We want a walking toy for the spring range: a plush poodle on a wired leash, for children of three and up. The child holds a handset at the end of the leash and presses a button, and the dog walks, barks and wags its tail; let go and it stops. We're a toy brand without a factory, so it gets built under contract, about 100,000 a year. It sells for around 30 dollars, which leaves 8 dollars for the finished dog at the factory gate. Our maker is an ordinary toy factory: cutting and sewing, printing, plastics, die casting, electronics and packing in house or next door, with suppliers for turned, pressed, forged, sintered and wire parts, rubber, foam and motors.

Standing, it has to fit a display box 300 mm long, 200 wide and 280 high, and weigh no more than 650 g with batteries, because small children carry it. Give it at least 0.7 m of leash. It should cover a metre of smooth floor in 20 seconds and get three hours of walking from one set of household batteries. Parents change those, but a child mustn't get at them without a tool.

It has to feel soft, with no hard stick in the tail. Children will hold a leg while it runs and shove a leg forwards or backwards with maybe 30 N; neither may break it. The toy lab also pulls each paw sideways with 70 N, and nothing may fail. They'll lean on the button with 50 N and pick the dog up by the leash. No fluff in the works, and no little fingers either.

**Design reasoning**

I start with the weight, because the drive follows from it. With alkaline cells I expect about 585 g, or 5.7 N, and when the dog steps, one front paw and the opposite rear paw carry about half each. On a floor with friction 0.4, a paw can drag with 2.9 × 0.4 = 1.15 N.

**One motor for four legs and a tail**

Eight dollars doesn't buy a motor for each job, so one motor must work everything. I put one crankshaft across the chest, 79 mm above the floor, with a crank of 3 mm throw at each end, 180 degrees apart. Each front leg rides on its crank pin, and a slot in its top slides on a fixed post 16 mm higher. The paw, 95 mm below that post, then travels 2 × 95 × sin 10.6° = 35 mm and rises and falls by 3 mm each way. At 70 rpm that makes 2 × 35 × 70/60 = 82 mm/s before slip. The brief needs 50.

The rear legs could have their own crankshaft, but the hips are 110 mm back, nine gear centres away. A link from each crank pin to a 15 mm lever on the rear leg does the same work with one stamping a side. It's 1.2 mm steel, 109 mm between holes. A 30 N shove at the rear paw puts 30 × 79/15 = 158 N in it, and it buckles at about 255 N.

The tail takes its motion from the left link. A slide on top of the battery box follows it by 3 mm each way and turns a fork of 9 mm radius, so the tail swings atan(3/9) = 18 degrees each way. The hard staff ends inside the body; only a TPE core, 5 mm thick over most of its length, stands out, so the tail stays soft.

At the crankshaft, the front paw's drag needs 1.15 × 95/16 × 3 = 20 N mm and the rear paw's 1.15 × 79/15 × 3 = 18, so 38 in all. A 130-size motor gives about 1 N mm at 4,500 rpm. A single worm stage of 64 to 1 at 40% efficiency would leave 26 N mm, which isn't enough. Three spur stages of 10 to 40 teeth, at about 88% each, leave 44 N mm at 70 rpm. Module 0.5 puts the shafts 12.5 mm apart, so motor and gears stack upright in the chest in a case 26.4 mm from front to back, without its screw lugs. The two middle gears are the same moulding.

**When a child holds a leg**

A stalled motor would load the teeth and heat up, and a fuse reacts slowly. So the last gear runs free on the shaft and drives it through a dog with sloping teeth, against which a spring presses the gear. The spring presses with 9.3 N at the crest, and the 39 degree ramps touch at 5.4 mm radius. That slips at 49 N mm with friction 0.1 and 60 with 0.2, above the 44 that motor and gears deliver in walking and below the 76 at which I expect the motor to stall on tired cells. At 60 N mm the last gear's teeth carry 60/10 = 6 N.

The clutch can't help when the crank stands at dead centre. A 30 N shove then puts 30 × 95/16 = 178 N on the crank pin. The acetal pin, 5.4 mm thick, sees 178 × 2.85/15.5 = 33 MPa at its root, about half of what acetal takes. The 3.5 mm shaft sees about 570 MPa at its flat, so it's cold headed from bolt steel and hardened. Turning it would cut most of a 7 mm bar away to leave one collar.

For the sideways pull each leg is an ABS channel, 12.5 mm deep at the front and 11.5 at the rear, that leans on a sill or on the torso's wall at its slot. From the ankle to the sill is 52 mm, so 70 N bends the front channel to about 22 MPa and the shallower rear one to about 26, against ABS's 40.

**Cells, voice and leash**

Motor, speaker and controller draw 0.25 + 0.15 + 0.01 = 0.41 A. AAA cells hold about 0.8 Ah at that rate, which is 2 hours; AA cells hold about 1.8 Ah, which is over 4. Four AA cells in the handset would put 92 g in a child's hand and the motor's current through the leash, so they go in the belly. Stacked two by two they would raise the bay's roof from 74 to 89 mm and take the room of speaker and tail slide. I lay them in one row between front and rear legs, where they also keep the weight low. The door has a tongue at one end and a captive M2.5 screw in a brass insert at the other.

The leash then carries only a switch signal: two thin cores in a 3 mm jacket. At each end a soft collar stops kinks, and a toothed clamp squeezes the jacket into a 2.2 mm gap. Its plug on the main board is smaller than the motor, speaker and battery plugs, so none of those fits its socket. The handset's button lands on four posts after 0.6 mm, so that a hard press doesn't all go through the switch.

**A coat over moving parts**

At 100,000 a year the frame is injection moulded: two ABS torso shells with 1.5 mm walls and one degree of draft, drawn straight apart at the seam. Mouldings don't shrink alike, so only two of the five screw spigots locate. One stands in a round socket beside the crank, the other in a slot beside the hip, 123 mm away; the rest have 0.35 mm of room each way. Each side cover sits on its four bosses in the same way. They stand up to 146 mm apart, and two mouldings can differ by more than the 0.11 mm of a close fit. So only a round socket behind the front leg and a slot behind the hip, 103 mm away, locate the cover; the other two bosses have 0.35 mm of room each way, and the screws 0.3. Gears, cranks and slide are acetal, and everything turns in plain greased bores, since ball bearings would eat the budget. The head is two like PP halves with 1 mm walls, because weight up there tips the dog.

Fibre is the enemy of all this. The gears have a closed case, and a moulded cover on each side shuts in cranks, links and leg tops. Beside the covers I pad with soft foam; fibre wadding stays in head, back, paws and tail. The coat is sewn from flat plush panels, with a smooth belly cloth round the battery door.

Assembly goes from the inside out. Gearbox and battery box are built first and laid in the right shell with board, speaker and tail staff. The leash is clamped and all plugs pushed in while the shell is open, then the left shell closes it. The tail's core and the belly cloth come next, then cranks, rear legs, links and front legs, in that order, with covers and pads over them. The chest's cloth goes over the neck post before the head core, and the rest of the coat closes round the leash. On the dog, only the battery door opens afterwards; a repair inside means unpicking seams.

**Where it stands against the brief**

- Walk, bark and wag while the button is held: drive and wiring are laid out, but the controller's program isn't shown, so starting and stopping are to be tested.
- Size: met, about 265 × 175 × 246 mm with nose, tail, ears and bows, in a box of 300 × 200 × 280.
- Mass: my first estimate was 455 g, and the pieces added up with alkaline cells come nearer 585. Both are under 650; to be weighed.
- Leash: met, about 0.8 m free against the 0.7 asked.
- A metre in 20 seconds: to be tested. The 82 mm/s is before slip, and the rear paws, which travel 32 mm, make only 74. At friction 0.8 the legs would ask for 76 N mm, so the clutch may click and the dog may slow to a crawl. This is a smooth-floor toy.
- Three hours: about 4 by calculation, to be tested.
- Tool for the batteries: met, as the door's screw takes a screwdriver.
- Soft feel and tail: met in layout; to be judged by hand.
- Held leg: to be tested, as the slip torque depends on friction.
- 30 N shove: to be tested, and one sum at the front and two at the rear are still to do. The front crank pin's 33 MPa is about half of what acetal takes, but the post above it carries 178 − 30 = 148 N, and the torso wall behind that post hasn't been worked out. At the rear, link and paw both load the ABS hip post near its outer end. At dead centre the root of a 6.6 mm post could see (158 × 7.6 + 30 × 6.6)/28 = 50 MPa, more than ABS's 40, and snap, so the post is 8 mm thick where the leg turns on it. That makes the 28 mm³ 50, and the stress 1,399/50 = 28 MPa. The torso wall and ribs behind the post take the same moment and must still be checked. So must the leg's hub, as the 8.2 mm bore leaves its wall only 1.4 mm thick.
- 70 N sideways: to be tested. I expect the torso shell to yield near 93 N at the front paw, which is a thin margin. The same 70 N fore and aft at dead centre would put 416 N on the crank pin, 76 MPa, and that's too much for acetal; at the rear it would put 369 N in the link, which buckles at 255. Whether the lab pulls that way too is a question for you, still open. If it does, the crank needs a steel pin, and shaft, link and hip post must be stronger.
- 50 N on the button, and lifting by the leash: to be tested.
- Fluff and fingers: fluff to be tested, fingers missed at all four legs. Case and covers shut the works in, apart from a small notch for the motor's leads, the speaker's grille and the tail's opening of about 19 × 13 mm, which needs a soft seal that isn't drawn yet, but beside a front leg its slot opens to about 15 mm, and beside a rear leg to about 9, with only the sleeve's cloth over it, so a moving leg can pinch a finger. Before release every slot needs a guard that keeps a child's finger probe out through the leg's whole swing and lift; it may make the top of the leg feel harder, and it must hardly drag, as walking takes 38 N mm at the crankshaft and the clutch can slip at 49. Its shape and material have still to be worked out, and the model has no such guard yet.
- Eight dollars: not costed; parts, sewing and assembly have to be priced before tooling starts. One motor, plain bores and repeated mouldings serve it.

design.py (build123d, millimetres) builds the pieces and their assembly, and ends with product, the parts list, where each made piece names the folder of its shop programs. Its other words: bodies: what moves as one, the first standing still; joins: how the copies of a body hold; joints: a tree, each at 0 in the pose drawn; holds_by: the pair that keeps a setting, or hand, or load; flexible: thin and springy; stops: copies that meet at the end of a range; loops: pins that close a linkage; couples: gears, screws, belts and cables; cables: drawn only; order: each copy with the way it comes from, and how far; show: about six seconds of the product at work; along: threaded on before the wire is fixed; slings: cloth or cord fast to two bodies; yearly: how many are made in a year; spec: the ratings, loads, sizes and flows of such a product; drives: what moves each axis; balances: it walks, flies, swims or balances. Part 1 of 3:

FILE: design.py
import itertools
import math
import random
from bisect import bisect
from functools import cache

from build123d import *

# Walking plush poodle. It faces -y, its left side is +x (side 1), and y = 0 is the crankshaft. A pair of sizes is (y, z).

WALL, DRAFT, RIB_DRAFT = 1.5, 1, 0.6
PLAY, LEAD = 0.2, 0.3  # between moulded pieces that move; the chamfer that leads a peg into its bore
JOURNAL, HIP_JOURNAL, SHOULDER_D = 5.4, 8, 8  # pivots of the legs and of the tail slide
SMALL_PILOT, LARGE_PILOT = 1.75, 2.1  # for tapping screws of 2.2 and 2.6

# ---- Gait
CRANK = (0, 79)
THROW = 3  # the step rolls the dog by 4 degrees
CRANK_POSE = 90
GUIDE_RISE = 16
GUIDE = (0, CRANK[1] + GUIDE_RISE)  # the post in each front leg's slot
FRONT_EYE = CRANK  # with the leg upright on the floor
HIP = (110, 79)
HIP_LEVER, HIP_LEAN, LEVER_TIP = 15, 8, 9  # the lever stands square to the link
PLATE = 2.5  # webs of the legs, and the tail slide
LEG_WIDE, LEG_NARROW, LEG_FLANGE, FRONT_DEEP, REAR_DEEP = 18, 11, 2.6, 12.5, 11.5
PAW_LOAD = 70
LINK_THICK, LINK_WIDE, CROSS_SLOT = 1.2, 10.4, (-1.2, 2)
CRANK_X, CRANK_WEB_D = (23.4, 28, 30.2), 13  # hub's end, web's back, web's face
REAR_X, LINK_X = 23.6, CRANK_X[2] + PLAY  # inner faces
FRONT_X = LINK_X + LINK_THICK + PLAY
PIN_END = FRONT_X + PLATE + PLAY
HIP_HUB, POST_SHOULDER_D = 30, 11
FRONT_FOOT, FRONT_ANKLE = (-18, 7, 16), (-3, 12)  # a foot's toe, heel and width
REAR_FOOT, REAR_ANKLE, REAR_RAKE = (104, 128, 13), (123, 13), 7  # the hind paws stand so many degrees further back

# ---- Tail drive
SLIDE_PEG, PEG_D = (84, 91), 4
SLIDE_POSTS, SLIDE_TRAVEL = (52, 80), 7
TAIL_PIVOT, TAIL_ARM, TAIL_PIN_D = 123, 9, 4
STAFF_D, FORK = 6, (93.3, 96.1)
TAIL_BEARINGS = (97, 114.5)
TAIL_ROOT, TAIL_RISE = 106.5, 24
STUB_D, STUB_LENGTH, SOCKET_START, SOCKET_D, TAIL_D = 5.4, 13, 6, 8.2, 5  # the staff's barbed stub ends inside the torso: only the soft core stands out
TAIL_STRAIGHT, TAIL_RADIUS, TAIL_CURL, TAIL_END = 38, 20, 26, 23

# ---- Gearbox: three stages of 10 to 40, so 64 to 1
MODULE, PINION_TEETH, WHEEL_TEETH, SHIFT, CENTRES = 0.5, 10, 40, 0.3, 12.5
BACKLASH, GEAR_PLAY = 0.08, 0.1
SECOND_GEAR, FIRST_GEAR, MOTOR = [(0, CRANK[1] + k * CENTRES) for k in (1, 2, 3)]
WHEEL_WIDTH, PINION_WIDTH = 3, 7.5  # the long pinion leaves the output gear room to lift off its dog
GEAR_X, OUTPUT_X = {FIRST_GEAR: 11.5, SECOND_GEAR: 7.5}, 2  # where wheel and pinion meet; where the output gear's teeth start
GEAR_PIN_D, GEAR_PIN_LENGTH, GEAR_PIN_BACK = 2, 18, 11.2
WHEEL_ROOM_D = 21.5  # what the case leaves free round a wheel's teeth
GEAR_GATE = (0, 3.5)  # a pad beside the hub takes the gate, outside the thrust face
MOTOR_FACE, MOTOR_SHAFT_END, PINION_X = 7, 16.5, 10.5
MOTOR_D, MOTOR_FLATS, MOTOR_LENGTH, MOTOR_BOSS_D, MOTOR_SHAFT_D = 20, 15, 25, 10, 2  # frame size 130
MOTOR_TAGS = (-16, 4)
SHAFT_D, SHAFT_END, SHAFT_FLAT = 3.5, 29.2, 1.1  # the flat at each end lies so far from the axis, toward its crank's pin
BARREL_D, DOG_SEAT_D = 4.6, 4  # the shaft steps down from gear to dog to journal, so that no bore is forced over the dog's knurl
CASE_X, CASE_Y, CASE_TOP = 20, 13.2, 129
CASE_LUGS, CASE_DOWELS = [(-16.3, 90), (-16.3, 120), (16.3, 100)], [(16.3, 82), (16.3, 112)]
LUG, DOWEL_D, DOWEL_LENGTH = 2, 2.4, 4.5
CASE_BOSS_D, CASE_PEG, CASE_PEG_D = 7, (-7, 109), 4

# ---- Overload clutch. The spring gives 8.4 N seated and 9.3 N at the crest; the ramps rise 39 degrees.
# It lets go at 49 N mm with friction 0.1 and at 60 with 0.2; the motor stalls at 76 N mm on cells that are down to 4.8 V.
CLUTCH_R, CLUTCH_LIFT, CLUTCH_RAMP, CLUTCH_LAND = 5.4, 0.6, 0.75, 0.6
CLUTCH_HUB, DOG_LENGTH, COLLAR = -6, 5.5, 1.2
SPRING_D, SPRING_WIRE, SPRING_COILS, SPRING_FITTED, SPRING_FREE = 6.2, 0.6, 5, 8, 13.6

# ---- Torso and head core
TORSO_X = 23
TORSO_FLOOR, TORSO_TOP, SHOULDER_TOP = 60.8, 126, 133
TORSO_OUTLINE = [(-26, TORSO_FLOOR), (129, TORSO_FLOOR), (135, 78), (135, 117), (118, TORSO_TOP), (32, TORSO_TOP), (24, SHOULDER_TOP), (-29, SHOULDER_TOP), (-29, 70)]
NECK_X, NECK_Y, NECK_TOP = 9, 11, 208
TORSO_SCREWS = [(-20.5, 79), (-20.5, 106), (96, 115), (102, 70), (0, 160)]
WELL_FLOOR, SPIGOT, SPIGOT_D = 2.8, 1, 5.2
LOCATING_SOCKET, SLOTTED_SOCKET = TORSO_SCREWS[0], TORSO_SCREWS[3]  # the one beside the crank locates the shells, and the one beside the hip keeps them from turning
SPIGOT_PLAY, SHELL_FLOAT, SHELL_HOLE_D = 0.1, 0.3, 3.2  # slot, free sockets and screw holes let the shells shrink unequally by SHELL_FLOAT each way
HEAD, HEAD_R, HEAD_X, HEAD_WALL = (0, 190), 37, 35, 1
HEAD_SCREWS = [(0, HEAD[1] - 10), (0, HEAD[1] + 10)]
HEAD_FLOOR = 2
SPEAKER, SPEAKER_D, SPEAKER_X, SPEAKER_RIM = (78, 92.5), 27, 18, 2.5
SPEAKER_SCREWS = [(SPEAKER[0] + way * 16.3, SPEAKER[1]) for way in (-1, 1)]

# ---- Side covers, which shut cranks, links and the tops of the legs in
COVER_WALL, COVER_EDGE, COVER_FOOT, LEG_PLAY = 1.2, 2.4, 61.3, 0.3
COVER_X, BULGE_X = (face + LEG_PLAY + COVER_WALL for face in (REAR_X + REAR_DEEP, FRONT_X + FRONT_DEEP))
COVER_OUTLINE = [(-26.5, COVER_FOOT), (130, COVER_FOOT), (130, 89), (116, 103), (24, 103), (13, 114.5), (-13, 114.5), (-26.5, 88)]
BULGE_OUTLINE = [(-17.8, COVER_FOOT + 0.05), (17.8, COVER_FOOT + 0.05), (13, 114), (-13, 114)]  # over the front leg
LEG_SLOTS = [((-15.5, 15), BULGE_X), ((100.5, 126.5), COVER_X)]  # the span in y, and the face outside it
SILL, SILL_THICK, SILL_DEEP = 63.6, 2.2, 6  # ribs along the slots, on which a leg bears when it is forced sideways
COVER_SCREWS, COVER_SEAT, COVER_BOSS_D = [(-21.7, 69.5), (21.7, 69.5), (95.5, 80), (123.5, 86)], 31.5, 5.6
COVER_LOCATOR, COVER_SLOTTED = COVER_SCREWS[1], COVER_SCREWS[3]  # the one behind the front leg locates the cover, and the one behind the hip keeps it from turning
COVER_GRILLE = (SPEAKER[0], 88)

# ---- Leash. At each end a toothed clamp squeezes it against a saddle
LEASH_Y, LEASH_D = 76, 3
COLLAR_D, COLLAR_STEM, COLLAR_NECK, COLLAR_BEAD, COLLAR_FOOT = 9.5, 7, 5.5, (2.6, 5), -3.3
CLAMP, CLAMP_PITCH, CLAMP_GAP, CLAMP_TOOTH = (14, 6, 2), 8.4, 2.2, 0.5
CLAMP_Z, CLAMP_Y = 117, -35  # in the torso, and in the handset

# ---- Boards, in their own x and y
BOARD_THICK = 1.6
MAIN_BOARD, MAIN_BOARD_AT = (48, 21), (16.6, 41, 111.5)  # in the right shell, with all that it feeds
MAIN_HOLES = [(-20.5, 0), (20.5, 0)]
SOCKETS = {"battery": (14, -7), "motor": (14, 7), "speaker": (-14, -7), "leash": (-14, 2.6)}
JST_PH = {"pitch": 2, "socket": (5.9, 4.5, 6), "plug": (5, 3.4, 8)}
JST_ZH = {"pitch": 1.5, "socket": (4.5, 3.5, 4.5), "plug": (3.7, 2.7, 5.6)}
SOCKET_KINDS = {"battery": JST_PH, "motor": JST_PH, "speaker": JST_PH, "leash": JST_ZH}  # no power plug fits the controller's input
KEY_BOARD, KEY_HOLES, KEY_PADS, PAD_PITCH = (27, 18), [(-10, 0), (10, 0)], (0, -6.5), 2.54
KEY_LEGS = (6.5, 4.5)  # tactile switch 6 x 6

# ---- Battery box for one row of four AA cells (IEC LR6: 14.5 across at most, 49.2 to 50.5 long)
CELL_D, CELL_LENGTH, CELL_PITCH = 14.3, 50.3, 15
CELLS = (62, 66.4)  # the middle of the row
BAY_X, BAY_Y, BAY_ROOF = 30.1, 28.9, 74
DOOR_Z, DOOR_X, DOOR_Y, DOOR_TONGUE = 57.5, 31.7, (23.4, 92.7), (16, 2.8)
RIM_X, RIM_Y, RIM_Z = 33.4, (14, 97.8), 55.8
RIM_END_X, RIM_SIDE_Y = 13, (28.5, 94.6)  # the rim narrows at both ends, between the legs
FLANGE_Z, FLANGE_OUT = 63, 1.3
DOOR_SCREW_Y, INSERT_Z, INSERT_D, INSERT_LENGTH = 27.4, 64.5, 3.5, 4
SWITCH_Y, SWITCH_SCREWS, SWITCH_TRAVEL = 19.5, 7.5, 3
PULL_WIDTH, PULL_THICK, PULL_TAIL = 10, 0.15, 14  # the ribbon that lifts the cells out
STRIP, CONTACT_WIDTH, CONTACT_HIGH, BARB = 0.3, 12, 14.4, 0.3  # a rib 3 wide parts each contact from the next
LEAF_WIDTH, LEAF_GAP, LEAF_ROOT, LEAF_LENGTH, LEAF_TIP, LEAF_RADIUS = 4, 0.8, 2, 3.6, 1.2, 1.2
LEAF_RISE, LEAF_TURN, PLUS_GAP = 28, 56, 2.05  # the leaf meets the cell's cap so far from the wall
CELL_SPRING = (8, 5.4, 5.7)  # foot, tip, fitted length; it is 9 long when free, and presses with 5 N on the shortest cell
TAG_WIDTH, TAG_HIGH, TAG_X = 2.6, 6, 3.5

# ---- Handset, in its own frame: the leash leaves toward -y, the seam is z = 0
HANDSET, HANDSET_CORNER, HANDSET_TOP, HANDSET_BOTTOM = (45, 84), 19, 13, 10
HANDSET_AT, HANDSET_TURN = (117, 124), 9
HANDSET_SCREWS = [(-9, -28), (9, -28), (0, 35.5)]
BUTTON, BUTTON_Y, BUTTON_TOP, BUTTON_SEAT = (23, 42), 3, 17.5, 9.8
BUTTON_UNDER, BUTTON_FLANGE = 8.3, 9.5  # the flange lies clear of its seat, so that the shell never holds the key down
BUTTON_TRAVEL, BUTTON_STOPS = 0.6, (8, 19)  # the key clicks at 0.25; under a hard press cap and shell give, and the flange lands on four posts at its corners
KEY_BOARD_Z, KEY_HIGH = -2, 5
LOOP_R, LOOP_CORD, LOOP_Y = 47, 4, 76

# ---- Coat. A pad is an ellipsoid drawn out from one point to another: (from, to, radii); pads off the middle are pairs.
PLUSH = 1.5  # backing and packed pile; the loose curls are shaped into the cloth as tufts
SATIN, VELOUR, FELT = 0.5, 1, 1
TUFT_PITCH, TUFT_HEIGHT = 11.5, 3.4
BLEND = 10
FURROW = (TUFT_HEIGHT + PLUSH) / 2  # the wadding fills the coat up to the furrows of its pile
NECK_SEAM, BELLY_SEAM, GIRTH_SEAM, TAIL_SEAM, RUN_OUT = 150, 60, 24, 150, 8  # the pile covers the seams
ALLOWANCE = 6  # each piece is sewn inside out from flat panels that are cut so much larger all round; it is drawn as it stands, without what is turned in
FRONT_TRACK, REAR_TRACK, TOE_IN = 40, 30, 6  # from the middle; the forepaws stand closer than the shoulders
FORE_PADS = [
    ((FRONT_TRACK, -2, 16), (FRONT_TRACK, -2, 86), (21, 23, 28)),  # foreleg and shoulder
    ((FRONT_TRACK, -11, 11), (FRONT_TRACK, -11, 7), (22, 21, 16)),  # paw
]
HIND_PADS = [
    ((REAR_TRACK, 120, 12), (REAR_TRACK, 113, 80), (16, 19, 22)),  # hind leg
    ((REAR_TRACK, 114, 9), (REAR_TRACK, 114, 6), (16, 18, 14)),  # paw
    ((28, 110, 92), (28, 110, 92), (20, 30, 32)),  # haunch
]
COAT_PADS = [
    ((0, -2, 194), (0, -2, 194), (55, 50, 45)),  # skull
    ((40, 6, 220), (38, 0, 196), (19, 26, 18)),  # root of the ear
    ((27, -22, 170), (27, -22, 170), (28, 30, 26)),  # cheek
    ((7, -30, 173), (7, -50, 173), (25, 20, 21)),  # muzzle
    ((0, -30, 138), (0, -45, 138), (28, 17, 9)),  # chin
    ((0, -2, 160), (0, -2, 120), (47, 42, 20)),  # neck
    ((19, -11, 106), (15, -9, 84), (33, 33, 34)),  # chest
    ((0, 30, 102), (0, 112, 98), (45, 35, 40)),  # back
    ((4, 6, 80), (2, 111, 82), (38, 30, 31)),  # belly
    ((20, 32, 66), (20, 89, 66), (18, 12, 16)),  # round the battery box
    ((0, 140, 114), (0, 160.5, 123), (14, 14, 14)),  # root of the tail
    *FORE_PADS,
    *HIND_PADS,
]
TAIL_PADS = [((0, 163, 127), (0, 171, 137), (13, 13, 13))]
EAR_PADS = [  # in the ear's own frame: x toward the tail, y up, z away from the head
    ((1, 1, -1), (1, 1, -3), (12, 13, 6)),  # root
    ((5, 8, 5), (2, -6, 7), (22, 22, 8)),
    ((-7, -18, 12), (-16, -31, 12), (31, 30, 9)),
]
LASTS = {  # a point on the axis, its direction, the number of rings, points in a ring
    "head": ((0, 0, 175), (0, -1, 0), 50, 96),
    "chest": ((0, 0, 118), (0, -1, 0), 54, 108),
    "flank": ((9, 82, 124), (-0.08, 1, -0.04), 62, 72),
    "foreleg": ((FRONT_TRACK, -5, 30), (0, 0, -1), 30, 40),
    "hind leg": ((REAR_TRACK, 117, 30), (0, 0, -1), 30, 32),
    "ear": ((0, -2, 8), (0, 0, 1), 32, 64),
}
# A seat is a flat, shorn place on the coat: (point, way out, radius)
EYE_SEAT = ((26, -46, 193), (0.42, -0.9, 0.15), 7)
NOSE_SEAT = ((0, -67, 185), (0, -0.93, 0.36), 6)
EAR_SEAT = ((59, 2, 207), (1, 0, 0.16), 20)
EAR_BOW_SEAT = ((42, -20, 227), (0.5, -0.56, 0.66), 13)
THROAT_SEAT = ((15, -42, 113), (0, -1, 0), 13)
LEASH_SEAT = ((0, LEASH_Y, 139), (0, 0.05, 1), 2)  # in the seam of the back
SEATS = [EAR_BOW_SEAT, EAR_SEAT, EYE_SEAT, NOSE_SEAT, THROAT_SEAT, LEASH_SEAT]
EYE_D, NOSE, POST_D, POST_LENGTH = 16, (20, 17, 11), 4, 7
THROAT_BOW = (80, 28, 7, 4)  # length, height, droop of the wings, radius of the knot
EAR_BOW = (45, 26, 0, 2.8)
THROAT_KNOT, EAR_BOW_TURN = 120, 74
TONGUE_WIDTH, TONGUE_ROOT, TONGUE_FLAT, TONGUE_RADIUS, TONGUE_DROOP, TONGUE_TIP = 26, -44, 13, 10, 30, 9
ARMHOLES = [(29, -16.5, 15), (21, 101.5, 127)]  # notches in the belly panel, inside the sleeves' seams: x, from y, to y
PAD_TOP, PAD_END = TORSO_TOP - 1, 117  # the body pads stop where the coat lies on the covers anyway
PAD_OUTLINE = [(-70, 80), (-18, 80), (-12, 67), (6, 67), (6, 116), (25, 116), (25, 84), (PAD_END, 84), (PAD_END, PAD_TOP), (-70, PAD_TOP)]
PAD_HOLLOWS = [((-23, 0), (105, 119), 38), ((31, 112), (100, 116), 30)]  # spans in y and z, and the x that each reaches
LEG_WADDING_TOP = 49  # above it each sleeve is slack, so that its leg can swing
LABEL, LABEL_Y = (20, 24), 112


# ---- The linkage as it stands


def swung(centre, radius, degrees):
    """The (y, z) at that radius from centre, so many degrees about +x from straight down."""
    return centre[0] + radius * math.sin(math.radians(degrees)), centre[1] - radius * math.cos(math.radians(degrees))


def bearing(a, b):
    """The angle of b as seen from a, counted as in swung()."""
    return math.degrees(math.atan2(b[0] - a[0], a[1] - b[1]))


def about_x(was, now, degrees):
    """Carries the point (y, z) from was to now, and turns about it."""
    return Pos(0, *now) * Rot(degrees, 0, 0) * Pos(0, -was[0], -was[1])


GUIDE_SLOT = [(0, FRONT_EYE[1] + GUIDE_RISE + way * (THROW + 0.3)) for way in (-1, 1)]
LEVER_END = swung(HIP, HIP_LEVER, 180 + HIP_LEAN)
LINK = math.dist(CRANK, LEVER_END)
CRANK_PIN = {1: swung(CRANK, THROW, CRANK_POSE), -1: swung(CRANK, THROW, CRANK_POSE + 180)}


def hip_angle(pin):
    span = math.dist(HIP, pin)
    corner = math.degrees(math.acos((span**2 + HIP_LEVER**2 - LINK**2) / (2 * span * HIP_LEVER)))
    return bearing(HIP, pin) % 360 - corner - 180 - HIP_LEAN


LINK_PIN = {side: swung(HIP, HIP_LEVER, 180 + HIP_LEAN + hip_angle(pin)) for side, pin in CRANK_PIN.items()}
FRONT_POSE = {side: about_x(FRONT_EYE, pin, bearing(GUIDE, pin)) for side, pin in CRANK_PIN.items()}
REAR_POSE = {side: about_x(HIP, HIP, hip_angle(pin)) for side, pin in CRANK_PIN.items()}
RAKED = about_x(HIP, HIP, REAR_RAKE)
LINK_POSE = {side: about_x((0, 0), pin, bearing(pin, LINK_PIN[side]) - 90) for side, pin in CRANK_PIN.items()}
LINK_SLOT = (SLIDE_PEG[0] - CRANK[0]) / math.sin(math.radians(bearing(CRANK, LEVER_END)))  # along the link
SLOT_AT = (LINK_POSE[1] * Pos(0, LINK_SLOT, 0)).position
SLOT_WAY = (LINK_POSE[1] * Pos(0, LINK_SLOT, 1)).position - SLOT_AT
SLIDE_SHIFT = SLOT_AT.Y + (SLIDE_PEG[1] - SLOT_AT.Z) * SLOT_WAY.Y / SLOT_WAY.Z - SLIDE_PEG[0]
TAIL_ANGLE = -math.degrees(math.atan(SLIDE_SHIFT / TAIL_ARM))
TAIL_POSE = Pos(0, TAIL_PIVOT, 0) * Rot(0, 0, TAIL_ANGLE) * Pos(0, -TAIL_PIVOT, 0)
STUB = Plane((0, TAIL_PIVOT, TAIL_ROOT), x_dir=(1, 0, 0), z_dir=(0, *swung((0, 0), 1, 90 + TAIL_RISE)))  # its y points down
TAIL_CURVE = Axis((0, -TAIL_RADIUS, TAIL_STRAIGHT), (1, 0, 0))
TAIL_TIP = Plane(STUB.location * Pos(TAIL_CURVE.position) * Rot(TAIL_CURL, 0, 0) * Pos(0, TAIL_RADIUS, TAIL_END))
CORE_TIP = Plane(STUB.location.inverse() * TAIL_TIP.location)


# ---- Plush: each piece is lofted through rings that run round its pads


def ease(t):
    t = min(max(t, 0), 1)
    return t * t * (3 - 2 * t)


def blended(a, b, width=BLEND):
    """The lesser of two distances, with the crease between them filled."""
    return min(a, b) - max(width - abs(a - b), 0) ** 2 / (4 * width)


def outside(pads, x, y, z, *limits):
    """How far a point lies outside the blended pads; each limit is its distance beyond a face that cuts them short."""
    least = 1000
    for (ax, ay, az), (bx, by, bz), (rx, ry, rz) in pads:
        u, v, w = (x - ax) / rx, (y - ay) / ry, (z - az) / rz
        du, dv, dw = (bx - ax) / rx, (by - ay) / ry, (bz - az) / rz
        t = min(max((u * du + v * dv + w * dw) / (du * du + dv * dv + dw * dw or 1), 0), 1)
        u, v, w = u - t * du, v - t * dv, w - t * dw
        size = math.hypot(u, v, w) or 0.01
        least = blended(least, size * (size - 1) / (math.hypot(u / rx, v / ry, w / rz) or 0.001))
    for beyond in limits:
        least = -blended(-least, -beyond, BLEND)
    return least


def coat(x, y, z, *limits):
    return outside(COAT_PADS, math.hypot(x, 2), y, z, *limits)


def spaced(line, count):
    """So many points at even steps along a polyline, from end to end."""
    run = [0, *itertools.accumulate(math.dist(a, b) for a, b in zip(line, line[1:]))]
    spots = [(min(bisect(run, s := run[-1] * k / (count - 1)), len(line) - 1), s) for k in range(count)]
    return [tuple(a + (b - a) * (s - run[i - 1]) / (run[i] - run[i - 1]) for a, b in zip(line[i - 1], line[i])) for i, s in spots]


def profile(shape, origin, axis, out, step=2.0, pinhole=0.12):
    """The outline of a shape in the half plane toward out, from one end of the axis round to the other."""
    frame = list(zip(origin, axis, out))
    point = lambda a, r: tuple(o + a * u + r * v for o, u, v in frame)
    level = lambda a, r: shape(*point(a, r))

    def pole(a, way):
        while level(a, 0) < 0:
            a += way
        for _ in range(8):
            a -= level(a, 0) * 0.01 / (level(a + 0.01, 0) - level(a, 0))
        return a

    a, r = pole(0, 1), pinhole
    line = [point(a, r)]
    while len(line) < 4 or r > 1.2 * step:
        here = level(a, r)
        da, dr = (level(a + 0.01, r) - here) / 0.01, (level(a, r + 0.01) - here) / 0.01
        slope = math.hypot(da, dr)
        a, r = a - step * dr / slope, r + step * da / slope
        for _ in range(2):
            miss = level(a, r) / slope**2
            a, r = a - miss * da, r - miss * dr
        line.append(point(a, r))
    return [*line, point(pole(0, -1), pinhole)]


def rings(shape, origin, axis, count, around):
    """So many rings of evenly spaced points round a shape, from one end of the axis to the other."""
    frame = Plane(origin, z_dir=axis)
    ways = [frame.x_dir * math.cos(math.tau * k / around) + frame.y_dir * math.sin(math.tau * k / around) for k in range(around)]
    profiles = [spaced(profile(shape, origin, frame.z_dir, way), count) for way in ways]
    return [[Vector(p) for p in spaced([*loop, loop[0]], around + 1)[:-1]] for loop in zip(*profiles)]


def lifted(grid, height):
    """The rings moved outward, square to their surface, by height(point)."""
    last = len(grid) - 1
    ends = {0: (grid[0][0] - grid[last][0]).normalized(), last: (grid[last][0] - grid[0][0]).normalized()}
    way = lambda i, j: ends[i] if i in ends else (grid[i + 1][j] - grid[i - 1][j]).cross(grid[i][(j + 1) % len(grid[i])] - grid[i][j - 1]).normalized()
    return [[p + way(i, j) * height(p) for j, p in enumerate(ring)] for i, ring in enumerate(grid)]


def pile_over(*grids):
    """Scatters tufts over the rings, TUFT_PITCH apart or more and alike on both sides, and gives the pile's height at any point."""
    chance, cells = random.Random(1), {}
    folded = lambda p: (abs(p.X), p.Y, 0.85 * p.Z)
    cell = lambda p: tuple(int(v // TUFT_PITCH) for v in p)
    spots = [folded(p) for grid in grids for ring in grid for p in ring]
    chance.shuffle(spots)
    for spot in spots:
        if not TUFT_PITCH / 10 < spot[0] < TUFT_PITCH / 2 and all(math.dist(spot, other) > TUFT_PITCH for other, _ in cells.get(cell(spot), [])):
            tuft = spot, TUFT_HEIGHT * chance.uniform(0.75, 1.25)
            for near in itertools.product(*(range(n - 1, n + 2) for n in cell(spot))):
                cells.setdefault(near, []).append(tuft)

    def height(p):
        p = folded(p)
        return sum(high * max(1 - (math.dist(p, spot) / (0.7 * TUFT_PITCH)) ** 2, 0) ** 2 for spot, high in cells.get(cell(p), [])) - TUFT_HEIGHT / 2

    return height


def curled(grid, pile, share=lambda p: 1):
    """The rings with their tufts, which die away where share(point) falls to 0."""
    return lifted(grid, lambda p: pile(p) * share(p))


def seat(spot, side=1):
    """A seat's plane: z points out of the coat, and y as nearly up as it can."""
    (x, y, z), (u, v, w), _ = spot
    way = Vector(side * u, v, w)
    return Plane((side * x, y, z), x_dir=Vector(0, 0, 1).cross(way), z_dir=way)


def shorn(grid, spots, depth=PLUSH / 2, margin=8):
    """The rings drawn flat to so far under each seat, and under its twin on the other side."""
    for spot in spots:
        for plane in [seat(spot, side) for side in ((1, -1) if spot[0][0] else (1,))]:
            centre, way = plane.origin - plane.z_dir * depth, plane.z_dir

            def drawn(p):
                if (far := (p - centre).length) > spot[2] + 2 * margin:
                    return p
                high = (p - centre).dot(way)
                return p - way * high * ease((spot[2] + margin - math.sqrt(max(far**2 - high**2, 0))) / margin) * ease(2 - abs(high) / margin)

            grid = [[drawn(p) for p in ring] for ring in grid]
    return grid


def loops(grid, height):
    """The rings as wires, so far out; each end is gathered to a pinhole."""
    grid = lifted(grid, lambda p: height)
    middle = lambda ring: sum(ring, Vector()) / len(ring)

    def gathered(end, beside):
        pole, centre = middle(end), middle(beside)
        way = (beside[0] - centre).cross(beside[len(beside) // 4] - centre).normalized()
        return [[pole + (p - centre - way * (p - centre).dot(way)) * size for p in beside] for size in (0.03, 0.15)]

    grid = [*gathered(*grid[:2]), *grid[1:-1], *gathered(*grid[:-3:-1])[::-1]]
    return [Wire([arc(ring, k * len(ring) // 4, (k + 1) * len(ring) // 4) for k in range(4)]) for ring in grid]


def arc(ring, first, last):
    at = lambda k: ring[k % len(ring)]
    ways = [(at(k + 1) - at(k - 1)) * 0.7 - (at(k + 2) - at(k - 2)) * 0.1 for k in (first, last)]
    return Edge.make_spline([at(k) for k in range(first, last + 1)], ways, parameters=list(range(first, last + 1)), scale=False)


def cloth(grid, thickness=PLUSH):
    """Cloth of even thickness about the rings."""
    face, back = loops(grid, thickness / 2), loops(grid, -thickness / 2)
    hems = [hem for k in (0, -1) for hem in Shell.make_loft([face[k], back[k]], True).faces()]
    return Solid(Shell([*Shell.make_loft(face).faces(), *Shell.make_loft(back).faces(), *hems]))


def trimmed(shape, x=(-200, 200), y=(-200, 300), z=(-200, 300)):
    return shape & Solid.make_box(*(b - a for a, b in (x, y, z)), Plane((x[0], y[0], z[0])))


def hung(grid, pose, share):
    """The rings of a sleeve, carried along by its limb as far as share(point) says."""
    return [[p + ((pose * Pos(p)).position - p) * share(p) for p in ring] for ring in grid]


@cache
def coat_rings():
    """The rings of head, chest and left flank. Each runs a little past its seams, and the pile carries on across them."""
    seams = {
        "head": lambda x, y, z: [NECK_SEAM - z],
        "chest": lambda x, y, z: [z - NECK_SEAM, BELLY_SEAM - z, y - GIRTH_SEAM],
        "flank": lambda x, y, z: [z - NECK_SEAM, BELLY_SEAM - z, GIRTH_SEAM - y, y - TAIL_SEAM, -x],
    }
    grids = {name: rings(lambda *p: coat(*p, *(beyond - RUN_OUT for beyond in seams[name](*p))), *LASTS[name]) for name in seams}
    pile = pile_over(*grids.values())
    share = lambda name: lambda p: ease((RUN_OUT - 1 - max(seams[name](*p))) / 6) * ease((p.Z - BELLY_SEAM) / 8) * ease((TAIL_SEAM - p.Y) / 8)
    return {name: shorn(curled(grid, pile, share(name)), SEATS) for name, grid in grids.items()}


def leg_rings(front, top, inset=0):
    """The rings round a left leg's pads from that height down to its rocker sole, and how far a point lies under that sole."""
    pads, eye, last = (FORE_PADS, FRONT_EYE, "foreleg") if front else (HIND_PADS, HIP, "hind leg")
    sole = lambda y, z: math.dist((y, z), eye) - eye[1] + PLUSH / 2
    return rings(lambda x, y, z: outside(pads, x, y, z, sole(y, z), z - top - inset) + inset, *LASTS[last]), sole


def on_leg(grid, front, side):
    """The rings as they hang from the armhole to the paw on that side."""
    stance = FRONT_POSE[side] * Pos(-side * TOE_IN, 0, 0) if front else REAR_POSE[side] * RAKED
    return hung([[Vector(side * p.X, p.Y, p.Z) for p in ring[::side]] for ring in grid], stance, lambda p: ease((BELLY_SEAM - 2 - p.Z) / 42))


@cache
def sleeve_rings(front, side):
    """A leg's sleeve, with a smooth inner face."""
    grid, sole = leg_rings(front, BELLY_SEAM + RUN_OUT)
    smooth = lambda p: ease(((FRONT_TRACK if front else REAR_TRACK) - 11 - p.X) / 5) * ease((p.Z - 10) / 8)
    return on_leg(curled(grid, pile_over(grid), lambda p: ease((BELLY_SEAM - p.Z) / 8) * ease((-sole(p.Y, p.Z) - 0.7) / 5) * (1 - smooth(p))), front, side)


def tail_pad_rings(root, inset=0):
    middle, tip = Vector(TAIL_PADS[0][1 if inset else 0]), TAIL_TIP.origin + TAIL_TIP.z_dir * PLUSH
    return rings(lambda x, y, z: outside(COAT_PADS + TAIL_PADS, math.hypot(x, 2), y, z, root - inset - y) + inset, middle, tip - middle, 24, 30)


def on_tail(grid, depth=PLUSH / 2):
    """The rings drawn down to the core's tip, and carried along as the tail stands."""
    grid = shorn(grid, [(tuple(TAIL_TIP.origin + TAIL_TIP.z_dir * PLUSH), tuple(TAIL_TIP.z_dir), 4)], depth, 6)
    return hung(grid, TAIL_POSE, lambda p: ease((p.Y - TAIL_SEAM) / 20))


@cache
def tail_rings():
    grid = tail_pad_rings(TAIL_SEAM - RUN_OUT)
    return on_tail(curled(grid, pile_over(grid), lambda p: ease((p.Y - TAIL_SEAM) / 8)))


@cache
def ear_rings():
    grid = rings(lambda x, y, z: outside(EAR_PADS, x, y, z), *LASTS["ear"])
    pile = pile_over([[p + Vector(100, 0, 0) for p in ring] for ring in grid])
    return curled(grid, lambda p: pile(p + Vector(100, 0, 0)), lambda p: ease(p.Z / 7))


@cache
def bow_rings(length, height, droop, knot):
    """A sewn pillow along x that lies on z = 0, gathered to a round waist: two puffed wings, with pleats that fan out from it."""
    grid = []
    for k in range(30):
        x = length / 2 * math.sin(math.radians(-89.5 + 179 * k / 29))
        out = min(max(abs(x) - knot, 0) / (length / 2 - knot), 1)
        spread, close = math.sin(min(out / 0.7, 1) * math.pi / 2) * ease(0.4 + out / 0.2), (1 - out**4) ** 0.5
        high, thick, pleat = (knot + (height / 1.8 - knot) * spread) * close, (knot + 2.2 * ease(out / 0.4)) * close, 1.7 * math.sin(math.pi * out) ** 1.5
        turns = [math.tau * j / 36 for j in range(36)]
        folds = [pleat * max(math.sin(t), 0) ** 2 * (math.cos(2.7 * math.pi * math.cos(t)) - 1) for t in turns]
        heights = [knot + 1.5 * SATIN - 0.8 * spread + thick * math.sin(t) + fold for t, fold in zip(turns, folds)]
        grid.append([Vector(x, high * math.cos(t) - droop * spread, -blended(-z, -SATIN / 2, SATIN)) for t, z in zip(turns, heights)])
    return grid[::-1]


THROAT_BOW_AT = Plane((0, THROAT_SEAT[0][1], THROAT_KNOT), x_dir=(1, 0, 0), z_dir=THROAT_SEAT[1]).location
EAR_BOW_AT = {side: seat(EAR_BOW_SEAT, side).location * Rot(0, 0, side * EAR_BOW_TURN) for side in (1, -1)}


def punched(spot, side, d):
    return Solid.make_cylinder(d / 2, 8, seat(spot, side).offset(-5))


HEAD_HOLES = [(EYE_SEAT, 1, POST_D), (EYE_SEAT, -1, POST_D), (NOSE_SEAT, 1, POST_D)]


def make_head_plush():
    with BuildPart() as part:
        add(trimmed(cloth(coat_rings()["head"]), z=(NECK_SEAM, 300)).cut(*(punched(*hole) for hole in HEAD_HOLES)), clean=False)
    return part.part


def make_chest_plush():
    with BuildPart() as part:
        add(trimmed(cloth(coat_rings()["chest"]), y=(-200, GIRTH_SEAM), z=(BELLY_SEAM, NECK_SEAM)), clean=False)
    return part.part


@cache
def make_left_flank():
    """The leash is caught in the seam of the back as this is closed, so neither of its ends has to pass a hole."""
    with BuildPart() as part:
        add(trimmed(cloth(coat_rings()["flank"]), (0, 200), (GIRTH_SEAM, TAIL_SEAM), (BELLY_SEAM, NECK_SEAM)), clean=False)
    return part.part


def make_right_flank():
    return mirror(make_left_flank(), Plane.YZ)


def sleeve(front, side):
    with BuildPart() as part:
        add(trimmed(cloth(sleeve_rings(front, side)), z=(-10, BELLY_SEAM)), clean=False)
    return part.part


def make_left_front_sleeve():
    return sleeve(True, 1)


def make_right_front_sleeve():
    return sleeve(True, -1)


def make_left_rear_sleeve():
    return sleeve(False, 1)


def make_right_rear_sleeve():
    return sleeve(False, -1)


def make_tail_sleeve():
    with BuildPart() as part:
        add(trimmed(cloth(tail_rings()), y=(TAIL_SEAM, 300)), clean=False)
    return part.part


@cache
def make_left_ear():
    """A pouch, open where it is sewn to the head."""
    with BuildPart() as part:
        add(trimmed(cloth(ear_rings()), z=(0, 50)), clean=False)
    return part.part


def make_right_ear():
    return mirror(make_left_ear(), Plane.YZ)


def turning_gap(sizes):
    """Where a bow is turned right side out. It lies at the back, and is stitched down on the coat."""
    length, _, droop, _ = sizes
    return bar(span(length / 3, length / 8), span(-droop, 2), -3 * SATIN, 3 * SATIN, 0, Plane.XY)


def bow(sizes):
    with BuildPart() as part:
        add(cloth(bow_rings(*sizes), SATIN), clean=False)
        add(turning_gap(sizes), mode=Mode.SUBTRACT, clean=False)
    return part.part


def make_throat_bow():
    return bow(THROAT_BOW)


def make_ear_bow():
    return bow(EAR_BOW)


def band(sizes):
    """The ribbon that is wound round a bow's waist."""
    knot = sizes[3]
    with BuildPart() as part:
        with BuildSketch(Plane.YZ), Locations((0, knot + 1.5 * SATIN)):
            Circle(knot + 1.5 * SATIN)
            Circle(knot + 0.5 * SATIN, mode=Mode.SUBTRACT)
        extrude(amount=knot, both=True)
    return part.part


def make_throat_band():
    return band(THROAT_BOW)


def make_ear_band():
    return band(EAR_BOW)


def make_tongue():
    """Felt. Its root lies in the neck seam, and its tip hangs over the chin."""
    bend = Vector(0, TONGUE_ROOT - TONGUE_FLAT, NECK_SEAM)
    with BuildPart() as part:
        with BuildSketch(Plane.XY.offset(NECK_SEAM)), Locations((0, TONGUE_ROOT)):
            Rectangle(TONGUE_WIDTH, TONGUE_FLAT, align=(Align.CENTER, Align.MAX))
        extrude(amount=FELT / 2, both=True)
        hinge = Axis(bend - Vector(0, 0, TONGUE_RADIUS + FELT / 2), (1, 0, 0))
        revolve(part.faces().sort_by(Axis.Y)[0], hinge, TONGUE_DROOP)
        with BuildSketch(Plane(bend)) as tip:
            Ellipse(TONGUE_WIDTH / 2, TONGUE_TIP)
            Rectangle(TONGUE_WIDTH, TONGUE_TIP, align=(Align.CENTER, Align.MIN), mode=Mode.SUBTRACT)
        extrude(tip.sketch.rotate(hinge, TONGUE_DROOP), FELT / 2, both=True)
    return part.part


def belly_edge():
    """The inside of the body's rim at the belly seam, all round."""
    half = spaced(profile(lambda x, y, z: coat(x, y, z) + PLUSH / 2, (0, CELLS[0], BELLY_SEAM + VELOUR / 2), (0, 1, 0), (1, 0, 0), 1, 0), 60)
    return [(x, y) for x, y, _ in half] + [(-x, y) for x, y, _ in half[-2:0:-1]]


def make_belly_panel():  # smooth cloth round the battery box
    with BuildPart() as part:
        with BuildSketch(Plane.XY.offset(BELLY_SEAM)):
            with BuildLine():
                Spline(belly_edge(), periodic=True)
            make_face()
            with BuildSketch(mode=Mode.SUBTRACT) as window:
                Polygon(*both_sides(RIM), align=None)
                fillet(window.vertices(), 2)
            for x, front, back in ARMHOLES:
                with Locations(*((side * (x + 25), (front + back) / 2) for side in (1, -1))):
                    RectangleRounded(50, back - front, 3, mode=Mode.SUBTRACT)
        extrude(amount=VELOUR)
    return part.part


def make_label():
    with BuildPart() as part:
        with BuildSketch():
            RectangleRounded(*LABEL, 1)
        extrude(amount=-SATIN)
    return part.part


def wadding(origin, count, around, *limits):
    """The room inside the coat, cut short by the limits."""
    grid = rings(lambda x, y, z: coat(x, y, z, *(limit(y, z) for limit in limits)) + FURROW, origin, (0, -1, 0), count, around)
    return Solid.make_loft(loops(shorn(grid, SEATS, 2 * PLUSH), 0))


def make_head_wadding():
    with BuildPart() as part:
        add(wadding((0, 0, NOSE_SEAT[0][2] - 10), 30, 48, lambda y, z: NECK_SEAM - RUN_OUT - z))
        split(bisect_by=Plane.XY.offset(NECK_SEAM + 1))
        with Locations((0, *HEAD)):
            Sphere(HEAD_R + 2, mode=Mode.SUBTRACT)
            Cylinder(HEAD_R + 1, 50, align=(Align.CENTER, Align.CENTER, Align.MAX), mode=Mode.SUBTRACT)
        for spot, side, _ in HEAD_HOLES:
            add(Solid.make_cylinder(6.5, POST_LENGTH + 4, seat(spot, side).offset(-POST_LENGTH - 0.5)), mode=Mode.SUBTRACT)
    return part.part


@cache
def body_room():
    return wadding((0, 0, GUIDE[1]), 50, 72, lambda y, z: z - NECK_SEAM - RUN_OUT, lambda y, z: BELLY_SEAM - RUN_OUT - z, lambda y, z: y - TAIL_SEAM)


def make_back_wadding():
    """Fills neck and back, on the torso's roof and the body pads. It goes over the neck post, and is slit for the leash."""
    with BuildPart() as part:
        add(trimmed(body_room(), y=(-200, HIP[0]), z=(TORSO_TOP, NECK_SEAM - 1)), clean=False)
        add(prism(TORSO_OUTLINE, 3, -TORSO_X, TORSO_X, 0), mode=Mode.SUBTRACT, clean=False)
        add(bar(span(0, 2 * NECK_Y), (TORSO_TOP, NECK_SEAM), -TORSO_X, TORSO_X, 0), mode=Mode.SUBTRACT, clean=False)
        add(peg((0, LEASH_Y), COLLAR_D + 2, TORSO_TOP - 1, NECK_SEAM, plane=Plane.XY), mode=Mode.SUBTRACT, clean=False)
        add(bar((LEASH_Y, TAIL_PIVOT), (TORSO_TOP - 1, NECK_SEAM), -0.5, 0.5, 0), mode=Mode.SUBTRACT, clean=False)
    return part.part


def pad_pockets():
    """What the torso and its side cover take out of a body pad, and the hollows that even its wall."""
    shells = [prism(outline, 3, 0, reach, DRAFT, grow=0.5) for outline, reach in ((TORSO_OUTLINE, TORSO_X), (COVER_OUTLINE, COVER_X), (BULGE_OUTLINE, BULGE_X))]
    return [*shells, *(bar(y, z, 0, reach, DRAFT, corner=3) for y, z, reach in PAD_HOLLOWS)]


@cache
def make_left_body_pad():
    """Holds chest, shoulder, flank and haunch out to the coat. It is foam, as fibre would work its way in at the legs and the grille."""
    with BuildPart() as part:
        add(body_room() & prism(PAD_OUTLINE, 3, 0, 70, DRAFT), clean=False)
        for pocket in pad_pockets():
            add(pocket, mode=Mode.SUBTRACT, clean=False)
    return part.part


def make_right_body_pad():
    return mirror(make_left_body_pad(), Plane.YZ)


def leg_wadding(front, side):
    frame = [solid if side > 0 else solid.mirror(Plane.YZ) for solid in leg_solids(front)[0]]
    with BuildPart() as part:
        add(Solid.make_loft(loops(on_leg(leg_rings(front, LEG_WADDING_TOP, FURROW)[0], front, side), 0)), clean=False)
        add([(FRONT_POSE if front else REAR_POSE)[side] * solid for solid in frame], mode=Mode.SUBTRACT, clean=False)
    return part.part


def make_left_front_wadding():
    return leg_wadding(True, 1)


def make_right_front_wadding():
    return leg_wadding(True, -1)


def make_left_rear_wadding():
    return leg_wadding(False, 1)


def make_right_rear_wadding():
    return leg_wadding(False, -1)


def make_tail_wadding():
    with BuildPart() as part:
        add(Solid.make_loft(loops(on_tail(tail_pad_rings(TAIL_SEAM + 9, FURROW), 2 * PLUSH), 0)), clean=False)
        add(TAIL_POSE * STUB.location * tail_stem(), mode=Mode.SUBTRACT, clean=False)
    return part.part


def make_eye():
    """A stock safety eye: a dome on a post."""
    with BuildPart() as part:
        with BuildSketch(Plane.XZ):
            Ellipse(EYE_D / 2, 5.5)
            Rectangle(EYE_D, EYE_D, align=Align.MIN, mode=Mode.INTERSECT)
        revolve(axis=Axis.Z)
        Cylinder(POST_D / 2, POST_LENGTH, align=(Align.CENTER, Align.CENTER, Align.MAX))
    return part.part


def make_nose():
    """A stock safety nose, with its nostrils and the groove below them."""
    wide, high, deep = NOSE
    edge = [(0, high * 0.46), (wide * 0.4, high * 0.36), (wide / 2, high * 0.05), (wide * 0.3, -high * 0.36), (0, -high * 0.54)]
    edge += [(-x, y) for x, y in edge[-2:0:-1]]
    with BuildPart() as part:
        for share, size in ((0, 0.92), (0.25, 1), (0.5, 0.96), (0.75, 0.78), (0.92, 0.5), (1, 0.2)):
            with BuildSketch(Plane.XY.offset(share * deep)):
                with BuildLine():
                    Spline([(x * size, y * size) for x, y in edge], periodic=True)
                make_face()
        loft()
        with Locations((-4.2, 0.5, deep - 0.3), (4.2, 0.5, deep - 0.3)):
            Sphere(2.5, rotation=(90, 0, 0), mode=Mode.SUBTRACT)
        with Locations(Location((0.01, -5.6, deep - 2), (-48, 0, 0))):
            Cylinder(0.8, 14, mode=Mode.SUBTRACT)
        Cylinder(POST_D / 2, POST_LENGTH, align=(Align.CENTER, Align.CENTER, Align.MAX))
    return part.part


def make_lock_washer():
    with BuildPart() as part:
        Cylinder(6, 1, align=(Align.CENTER, Align.CENTER, Align.MAX))
        Cone(3, 4, 3.5, align=(Align.CENTER, Align.CENTER, Align.MAX))
        Cylinder(POST_D / 2 - 0.02, 10, mode=Mode.SUBTRACT)
    return part.part


# ---- Features of the mouldings. Heights run along x unless another plane is named, and draft narrows from start to end.

CUT = Mode.SUBTRACT
LEFT, RIGHT, ABOVE, BELOW, AHEAD = (1, 0, 0), (-1, 0, 0), (0, 0, 1), (0, 0, -1), (0, -1, 0)


def peg(at, d, start, end, draft=0, plane=Plane.YZ, lead=0):
    """A round boss, pin or hole; lead chamfers its end."""
    base = Plane(plane.from_local_coords((*at, start)), z_dir=plane.z_dir * math.copysign(1, end - start))
    high = abs(end - start)
    solid = Solid.make_cone(d / 2, d / 2 - high * math.tan(math.radians(draft)), high, base) if draft else Solid.make_cylinder(d / 2, high, base)
    return solid.chamfer(lead, None, [solid.edges().filter_by(GeomType.CIRCLE).sort_by(Axis(base.origin, base.z_dir))[-1]]) if lead else solid


def mouth(at, d, start, way, plane=Plane.YZ):
    """The lead-in of a bore that runs that way from start."""
    return peg(at, d + 2 * LEAD, start, start + way * (LEAD + 0.1), 45, plane)


def prism(corners, radius, start, end, draft, plane=Plane.YZ, grow=0):
    """An outline with round corners, so much larger all round, drawn out from start to end."""
    with BuildPart() as part:
        with BuildSketch(plane.offset(start)) as outline:
            Polygon(*corners, align=None)
            fillet(outline.vertices(), radius)
            if grow:
                offset(amount=grow)
        extrude(amount=abs(end - start), dir=plane.z_dir * (end - start), taper=draft)
    return part.solid()


def bar(u, v, start, end, draft=RIB_DRAFT, plane=Plane.YZ, corner=0):
    """A rib or a pocket that covers the spans u and v at its start."""
    middle = plane.from_local_coords((sum(u) / 2, sum(v) / 2, start))
    base = Face.make_rect(abs(u[1] - u[0]), abs(v[1] - v[0]), Plane(middle, plane.x_dir, plane.z_dir * math.copysign(1, end - start)))
    base = base.fillet_2d(corner, base.vertices()) if corner else base
    way = base.normal_at() * abs(end - start)
    return Solid.extrude_taper(base, way, draft) if draft else Solid.extrude(base, way)


def span(middle, size):
    return middle - size / 2, middle + size / 2


def slot(a, b, d, start, end, draft=0, plane=Plane.YZ):
    """A slot or a web with round ends about a and b."""
    middle = plane.from_local_coords(((a[0] + b[0]) / 2, (a[1] + b[1]) / 2, start))
    along = plane.from_local_coords((*b, start)) - middle
    with BuildPart() as part:
        with BuildSketch(Plane(middle, along, plane.z_dir * math.copysign(1, end - start))):
            SlotCenterToCenter(math.dist(a, b), d)
        extrude(amount=abs(end - start), taper=draft)
    return part.solid()


def pilot(at, d, mouth, floor, plane=Plane.YZ):
    """A cored hole for a tapping screw, of that diameter half way down."""
    return peg(at, d + abs(floor - mouth) * math.tan(math.radians(RIB_DRAFT)), mouth, floor, RIB_DRAFT, plane)


def screw_well(at, top, floor, plane=Plane.YZ):
    """What a screw head and its driver need, down to the floor of the well."""
    return peg(at, 5.5 + 2 * abs(top - floor) * math.tan(math.radians(DRAFT)), top, floor, DRAFT, plane)


def grille(at, start, end):
    return [peg(hole, 2.5, start, end) for hole in (at, *(swung(at, 7, 45 * k) for k in range(8)))]

def clamp_seat(along, floor, deep, plane):
    """Two bosses and the saddle between them, which rise from floor to a cord that lies in the plane; and their holes."""
    screws = pair(along, CLAMP_PITCH)
    bosses = [peg(at, 5, floor, CLAMP_GAP / 2, RIB_DRAFT, plane) for at in screws]
    saddle = bar(span(along[0], CLAMP_PITCH), span(along[1], 1.5), floor, -CLAMP_GAP / 2, RIB_DRAFT, plane)
    return [*bosses, saddle], [pilot(at, SMALL_PILOT, CLAMP_GAP / 2, -deep, plane) for at in screws]


# ---- Torso: all


@cache
def torso_form(inset=0):
    """Half of the torso with its neck post, so much smaller all round."""
    with BuildPart() as part:
        with BuildSketch(Plane.YZ) as side:
            Polygon(*TORSO_OUTLINE, align=None)
            fillet(side.vertices(), 6)
            if inset:
                offset(amount=-inset)
        extrude(amount=TORSO_X - inset, taper=DRAFT)
        fillet(part.faces().sort_by(Axis.X)[-1].edges(), 2.2 - inset)
        add(bar((inset - NECK_Y, NECK_Y - inset), (TORSO_TOP - 10, NECK_TOP - inset), 0, NECK_X - inset, DRAFT, corner=4 - inset))
    return part.part


def torso_notches():
    """Openings at the seam, for the battery box, the tail staff and the leash's collar."""
    return [
        box_room(PLAY, TORSO_FLOOR - 3, FLANGE_Z),
        box_room(FLANGE_OUT + PLAY, FLANGE_Z - 0.05, FLANGE_Z + WALL + 0.05),
        bar(span(CELLS[0], 2 * (BAY_Y + WALL) + 1), (FLANGE_Z, BAY_ROOF + WALL + 0.1), TORSO_X - WALL - 0.5, TORSO_X + 0.5, DRAFT),
        bar((TAIL_PIVOT + 6, TAIL_PIVOT + 15), (TAIL_ROOT - 1, TAIL_ROOT + 12), 0, 9.4, DRAFT),
        peg((0, LEASH_Y), COLLAR_NECK + 0.1, TORSO_TOP - 3, TORSO_TOP + 3, plane=Plane.XY) & bar(span(LEASH_Y, 10), span(TORSO_TOP, 10), 0, 5, 0),
    ]


def torso_wells():
    return [screw_well(at, NECK_X if at[1] > NECK_SEAM else TORSO_X, WELL_FLOOR) for at in TORSO_SCREWS]


def spigot_socket(at):
    """The left shell's room for a spigot: a close bore, a slot that points at that bore, or a bore that is free all round."""
    d, deep = SPIGOT_D + SPIGOT_PLAY, SPIGOT + 0.1
    if at == LOCATING_SOCKET:
        return [peg(at, d, 0, deep), mouth(at, d, 0, 1)]
    if at == SLOTTED_SOCKET:
        ends = [swung(at, way * SHELL_FLOAT, bearing(LOCATING_SOCKET, at)) for way in (-1, 1)]
        return [slot(*ends, d, 0, deep), slot(*ends, d + 2 * LEAD, 0, LEAD + 0.1, 45)]
    return [peg(at, d + 2 * SHELL_FLOAT, 0, deep)]


def torso(left):
    inner = TORSO_X - WALL
    with BuildPart() as part:
        add(torso_form())
        add(torso_form(WALL), mode=CUT)
        add(torso_notches(), mode=CUT)
        # gussets that carry the neck post out to the side wall
        slope = Plane((NECK_X, 0, SHOULDER_TOP + 13), z_dir=(1, 0, 1))
        add([bar(span(way * (NECK_Y - 1), 1.4), (SHOULDER_TOP - 1, NECK_SEAM - 2), NECK_X - 1, inner).split(slope, Keep.BOTTOM) for way in (-1, 1)])
        # bosses of the side cover, and the sill inside the front leg
        add([peg(at, COVER_BOSS_D + 0.2, TORSO_X, COVER_SEAT, RIB_DRAFT, lead=LEAD) for at in COVER_SCREWS])
        add([pilot(at, LARGE_PILOT, COVER_SEAT, TORSO_X) for at in COVER_SCREWS], mode=CUT)
        add(bar(LEG_SLOTS[0][0], (SILL, SILL + WALL), TORSO_X - 0.5, FRONT_X - LEG_PLAY))
        # seats of the gearbox
        add([peg(CRANK, CASE_BOSS_D + 0.1, inner - 1, TORSO_X), peg(CASE_PEG, CASE_PEG_D + 0.1, inner - 1, TORSO_X)], mode=CUT)
        add([mouth(CRANK, CASE_BOSS_D + 0.1, inner, 1), mouth(CASE_PEG, CASE_PEG_D + 0.1, inner, 1)], mode=CUT)
        # guide post, braced fore and aft
        add([peg(GUIDE, POST_SHOULDER_D, TORSO_X, FRONT_X - PLAY, DRAFT), peg(GUIDE, JOURNAL, FRONT_X - PLAY, PIN_END, RIB_DRAFT, lead=LEAD)])
        add(bar(span(GUIDE[0], 36), span(GUIDE[1], WALL), TORSO_X, CRANK_X[1]))
        add(peg(GUIDE, POST_SHOULDER_D - 2 * WALL, inner, CRANK_X[2] - 0.6, DRAFT), mode=CUT)
        add(peg(GUIDE, 4.6, CRANK_X[2] - 0.6, PIN_END - 7.8, DRAFT))
        add(pilot(GUIDE, SMALL_PILOT, PIN_END, PIN_END - 6.6), mode=CUT)
        # hip post, on a cross of ribs
        add([peg(HIP, POST_SHOULDER_D, TORSO_X, REAR_X - PLAY), peg(HIP, HIP_JOURNAL, REAR_X - PLAY, HIP_HUB + PLAY, RIB_DRAFT, lead=LEAD), peg(HIP, 5, inner, inner - 2, DRAFT)])
        add([bar(span(HIP[0], 28), span(HIP[1], 1.2), inner, inner - 4), bar(span(HIP[0], 1.2), (TORSO_FLOOR + 1, HIP[1] + 22), inner, inner - 4)])
        add(pilot(HIP, LARGE_PILOT, HIP_HUB + PLAY, inner), mode=CUT)
        # bearings of the tail staff
        for z in TAIL_BEARINGS:
            add(bar((TAIL_PIVOT - 6, TAIL_PIVOT + 5.2), span(z, 1.6), inner, 0))
        add(bar(span(TAIL_PIVOT - 6.2, 1.6), (TAIL_BEARINGS[0] - 1, TAIL_BEARINGS[1] + 1), inner, 0))
        add(peg((0, TAIL_PIVOT), STAFF_D + PLAY, TAIL_BEARINGS[0] - 2, TAIL_BEARINGS[1] + 2, plane=Plane.XY), mode=CUT)
        add([bar(span(TAIL_PIVOT, STAFF_D + 3 * LEAD), span(z, 4), 0, 1.5, 20) for z in TAIL_BEARINGS], mode=CUT)
        # bosses for the head core
        add([peg(at, 5.2, NECK_X - WALL, 1, DRAFT) for at in HEAD_SCREWS])
        add([pilot(at, LARGE_PILOT, NECK_X, 2.4) for at in HEAD_SCREWS], mode=CUT)
        for at in TORSO_SCREWS:
            top = (NECK_X if at[1] > NECK_SEAM else TORSO_X) - WALL
            if left:
                add(peg(at, 8.8, top, 0, DRAFT))
                add([*spigot_socket(at), peg(at, SHELL_HOLE_D, 0, WELL_FLOOR)], mode=CUT)
            else:
                add([peg(at, 6.6, top, 0, DRAFT), peg(at, SPIGOT_D, 0, -SPIGOT, lead=LEAD)])
                add(pilot(at, LARGE_PILOT, -SPIGOT, 6.5), mode=CUT)
                if top > NECK_X:
                    add(peg(at, 3.8, TORSO_X, 8, DRAFT), mode=CUT)
        if left:
            add(torso_wells(), mode=CUT)
            add(slot(*((SLIDE_PEG[0] + way * SLIDE_TRAVEL / 2, SLIDE_PEG[1]) for way in (-1, 1)), PEG_D + 1, inner - 1, TORSO_X), mode=CUT)
        else:
            # bosses of the main board, and the seat of the leash's clamp
            for x, _ in MAIN_HOLES:
                at = (MAIN_BOARD_AT[1] - x, MAIN_BOARD_AT[2])
                add(peg(at, 4.8, inner, MAIN_BOARD_AT[0], DRAFT))
                add(pilot(at, SMALL_PILOT, MAIN_BOARD_AT[0], inner + 0.55), mode=CUT)
            bosses, holes = clamp_seat((LEASH_Y, -CLAMP_Z), -inner, 5, Plane((0, 0, 0), (0, 1, 0), RIGHT))
            add([*bosses, *(peg(at, 6.6, inner, 5, DRAFT) for at in pair((LEASH_Y, CLAMP_Z), CLAMP_PITCH))])
            add([*holes, *(peg(at, 3.8, TORSO_X, 5 + WALL, DRAFT) for at in pair((LEASH_Y, CLAMP_Z), CLAMP_PITCH))], mode=CUT)
            # speaker seat, with its grille and two bosses
            add([peg(SPEAKER, SPEAKER_D + 3, inner, SPEAKER_X - SPEAKER_RIM + 0.5, DRAFT), *(peg(at, 5.2, inner, SPEAKER_X - SPEAKER_RIM, DRAFT) for at in SPEAKER_SCREWS)])
            add([peg(SPEAKER, SPEAKER_D + 0.2, SPEAKER_X - SPEAKER_RIM, SPEAKER_X), peg(SPEAKER, SPEAKER_D - 1.6, SPEAKER_X, inner, DRAFT)], mode=CUT)
            add([pilot(at, SMALL_PILOT, SPEAKER_X - SPEAKER_RIM, inner + 0.55) for at in SPEAKER_SCREWS], mode=CUT)
            add(grille(SPEAKER, inner, TORSO_X), mode=CUT)
    return part.part


def make_left_torso():
    return torso(True)


def make_right_torso():
    return mirror(torso(False), Plane.YZ)


@cache
def cover_form(inset=0):
    """A side cover as a solid, so much smaller all round."""
    with BuildPart() as part:
        for outline, face, radius in ((COVER_OUTLINE, COVER_X, 3), (BULGE_OUTLINE, BULGE_X, 3)):
            solid = prism(outline, radius, TORSO_X, face - inset, DRAFT, grow=-inset)
            add(solid.fillet(COVER_EDGE - inset, solid.faces().sort_by(Axis.X)[-1].edges()))
    return part.part


def cover_notches():
    """Openings in the cover's floor, for the legs and the battery box."""
    slots = [bar((front - 0.3, back + 0.3), (COVER_FOOT - 2, SILL + 1), TORSO_X, face - COVER_WALL, DRAFT) for (front, back), face in LEG_SLOTS]
    return [*slots, box_room(PLAY, COVER_FOOT - 2, FLANGE_Z) & bar((0, 200), (0, 200), TORSO_X, COVER_X, 0)]


def cover_wells():
    return [screw_well(at, COVER_X, COVER_SEAT + WALL) for at in COVER_SCREWS]


def cover_socket(at):
    """The cover's room for a boss of the torso: close, slotted or free, as between the shells."""
    d, start = COVER_BOSS_D + 0.15, COVER_SEAT - SPIGOT
    if at == COVER_LOCATOR:
        return peg(at, d, start, COVER_SEAT)
    if at == COVER_SLOTTED:
        ends = [swung(at, way * SHELL_FLOAT, bearing(COVER_LOCATOR, at)) for way in (-1, 1)]
        return slot(*ends, d, start, COVER_SEAT)
    return peg(at, d + 2 * SHELL_FLOAT, start, COVER_SEAT)


def sill(ends, face):
    """The rib outside a leg's slot."""
    middle, length = (sum(ends) / 2, SILL + SILL_THICK / 2), ends[1] - ends[0]
    with BuildPart() as part:
        for x, size in ((face - COVER_WALL, (length + 2, SILL_THICK)), (face - COVER_WALL + SILL_DEEP, (length - 10, SILL_THICK - 0.3))):
            with BuildSketch(Plane.YZ.offset(x)), Locations(middle):
                Rectangle(*size)
        loft()
    return part.part


def side_cover(left):
    """Keeps coat, wadding and fingers off the linkage, and keeps each front leg, with its link and crank, on the shaft."""
    with BuildPart() as part:
        add([cover_form(), *(sill(*gap) for gap in LEG_SLOTS)])
        add([cover_form(COVER_WALL), *cover_notches()], mode=CUT)
        add([peg(at, 8.2, COVER_X - COVER_WALL / 2, COVER_SEAT - SPIGOT, DRAFT) & cover_form(COVER_WALL / 2) for at in COVER_SCREWS])
        add(cover_wells(), mode=CUT)
        for at in COVER_SCREWS:
            add([cover_socket(at), peg(at, SHELL_HOLE_D, COVER_SEAT, COVER_X)], mode=CUT)
        if not left:
            add(grille(COVER_GRILLE, COVER_X - COVER_WALL, COVER_X), mode=CUT)
    return part.part


def make_left_cover():
    return side_cover(True)


def make_right_cover():
    return mirror(side_cover(False), Plane.YZ)


@cache
def head_form(inset=0):
    with BuildPart() as part:
        add(peg(HEAD, 2 * (HEAD_R - inset), 0, HEAD_X - inset, DRAFT))
        fillet(part.faces().sort_by(Axis.X)[-1].edges(), 30 - inset)
    return part.part


def head_notch():
    return bar(span(HEAD[0], 2 * NECK_Y + 0.6), (HEAD[1] - HEAD_R - 3, HEAD[1] - HEAD_R + 8), 0, NECK_X + PLAY, DRAFT)
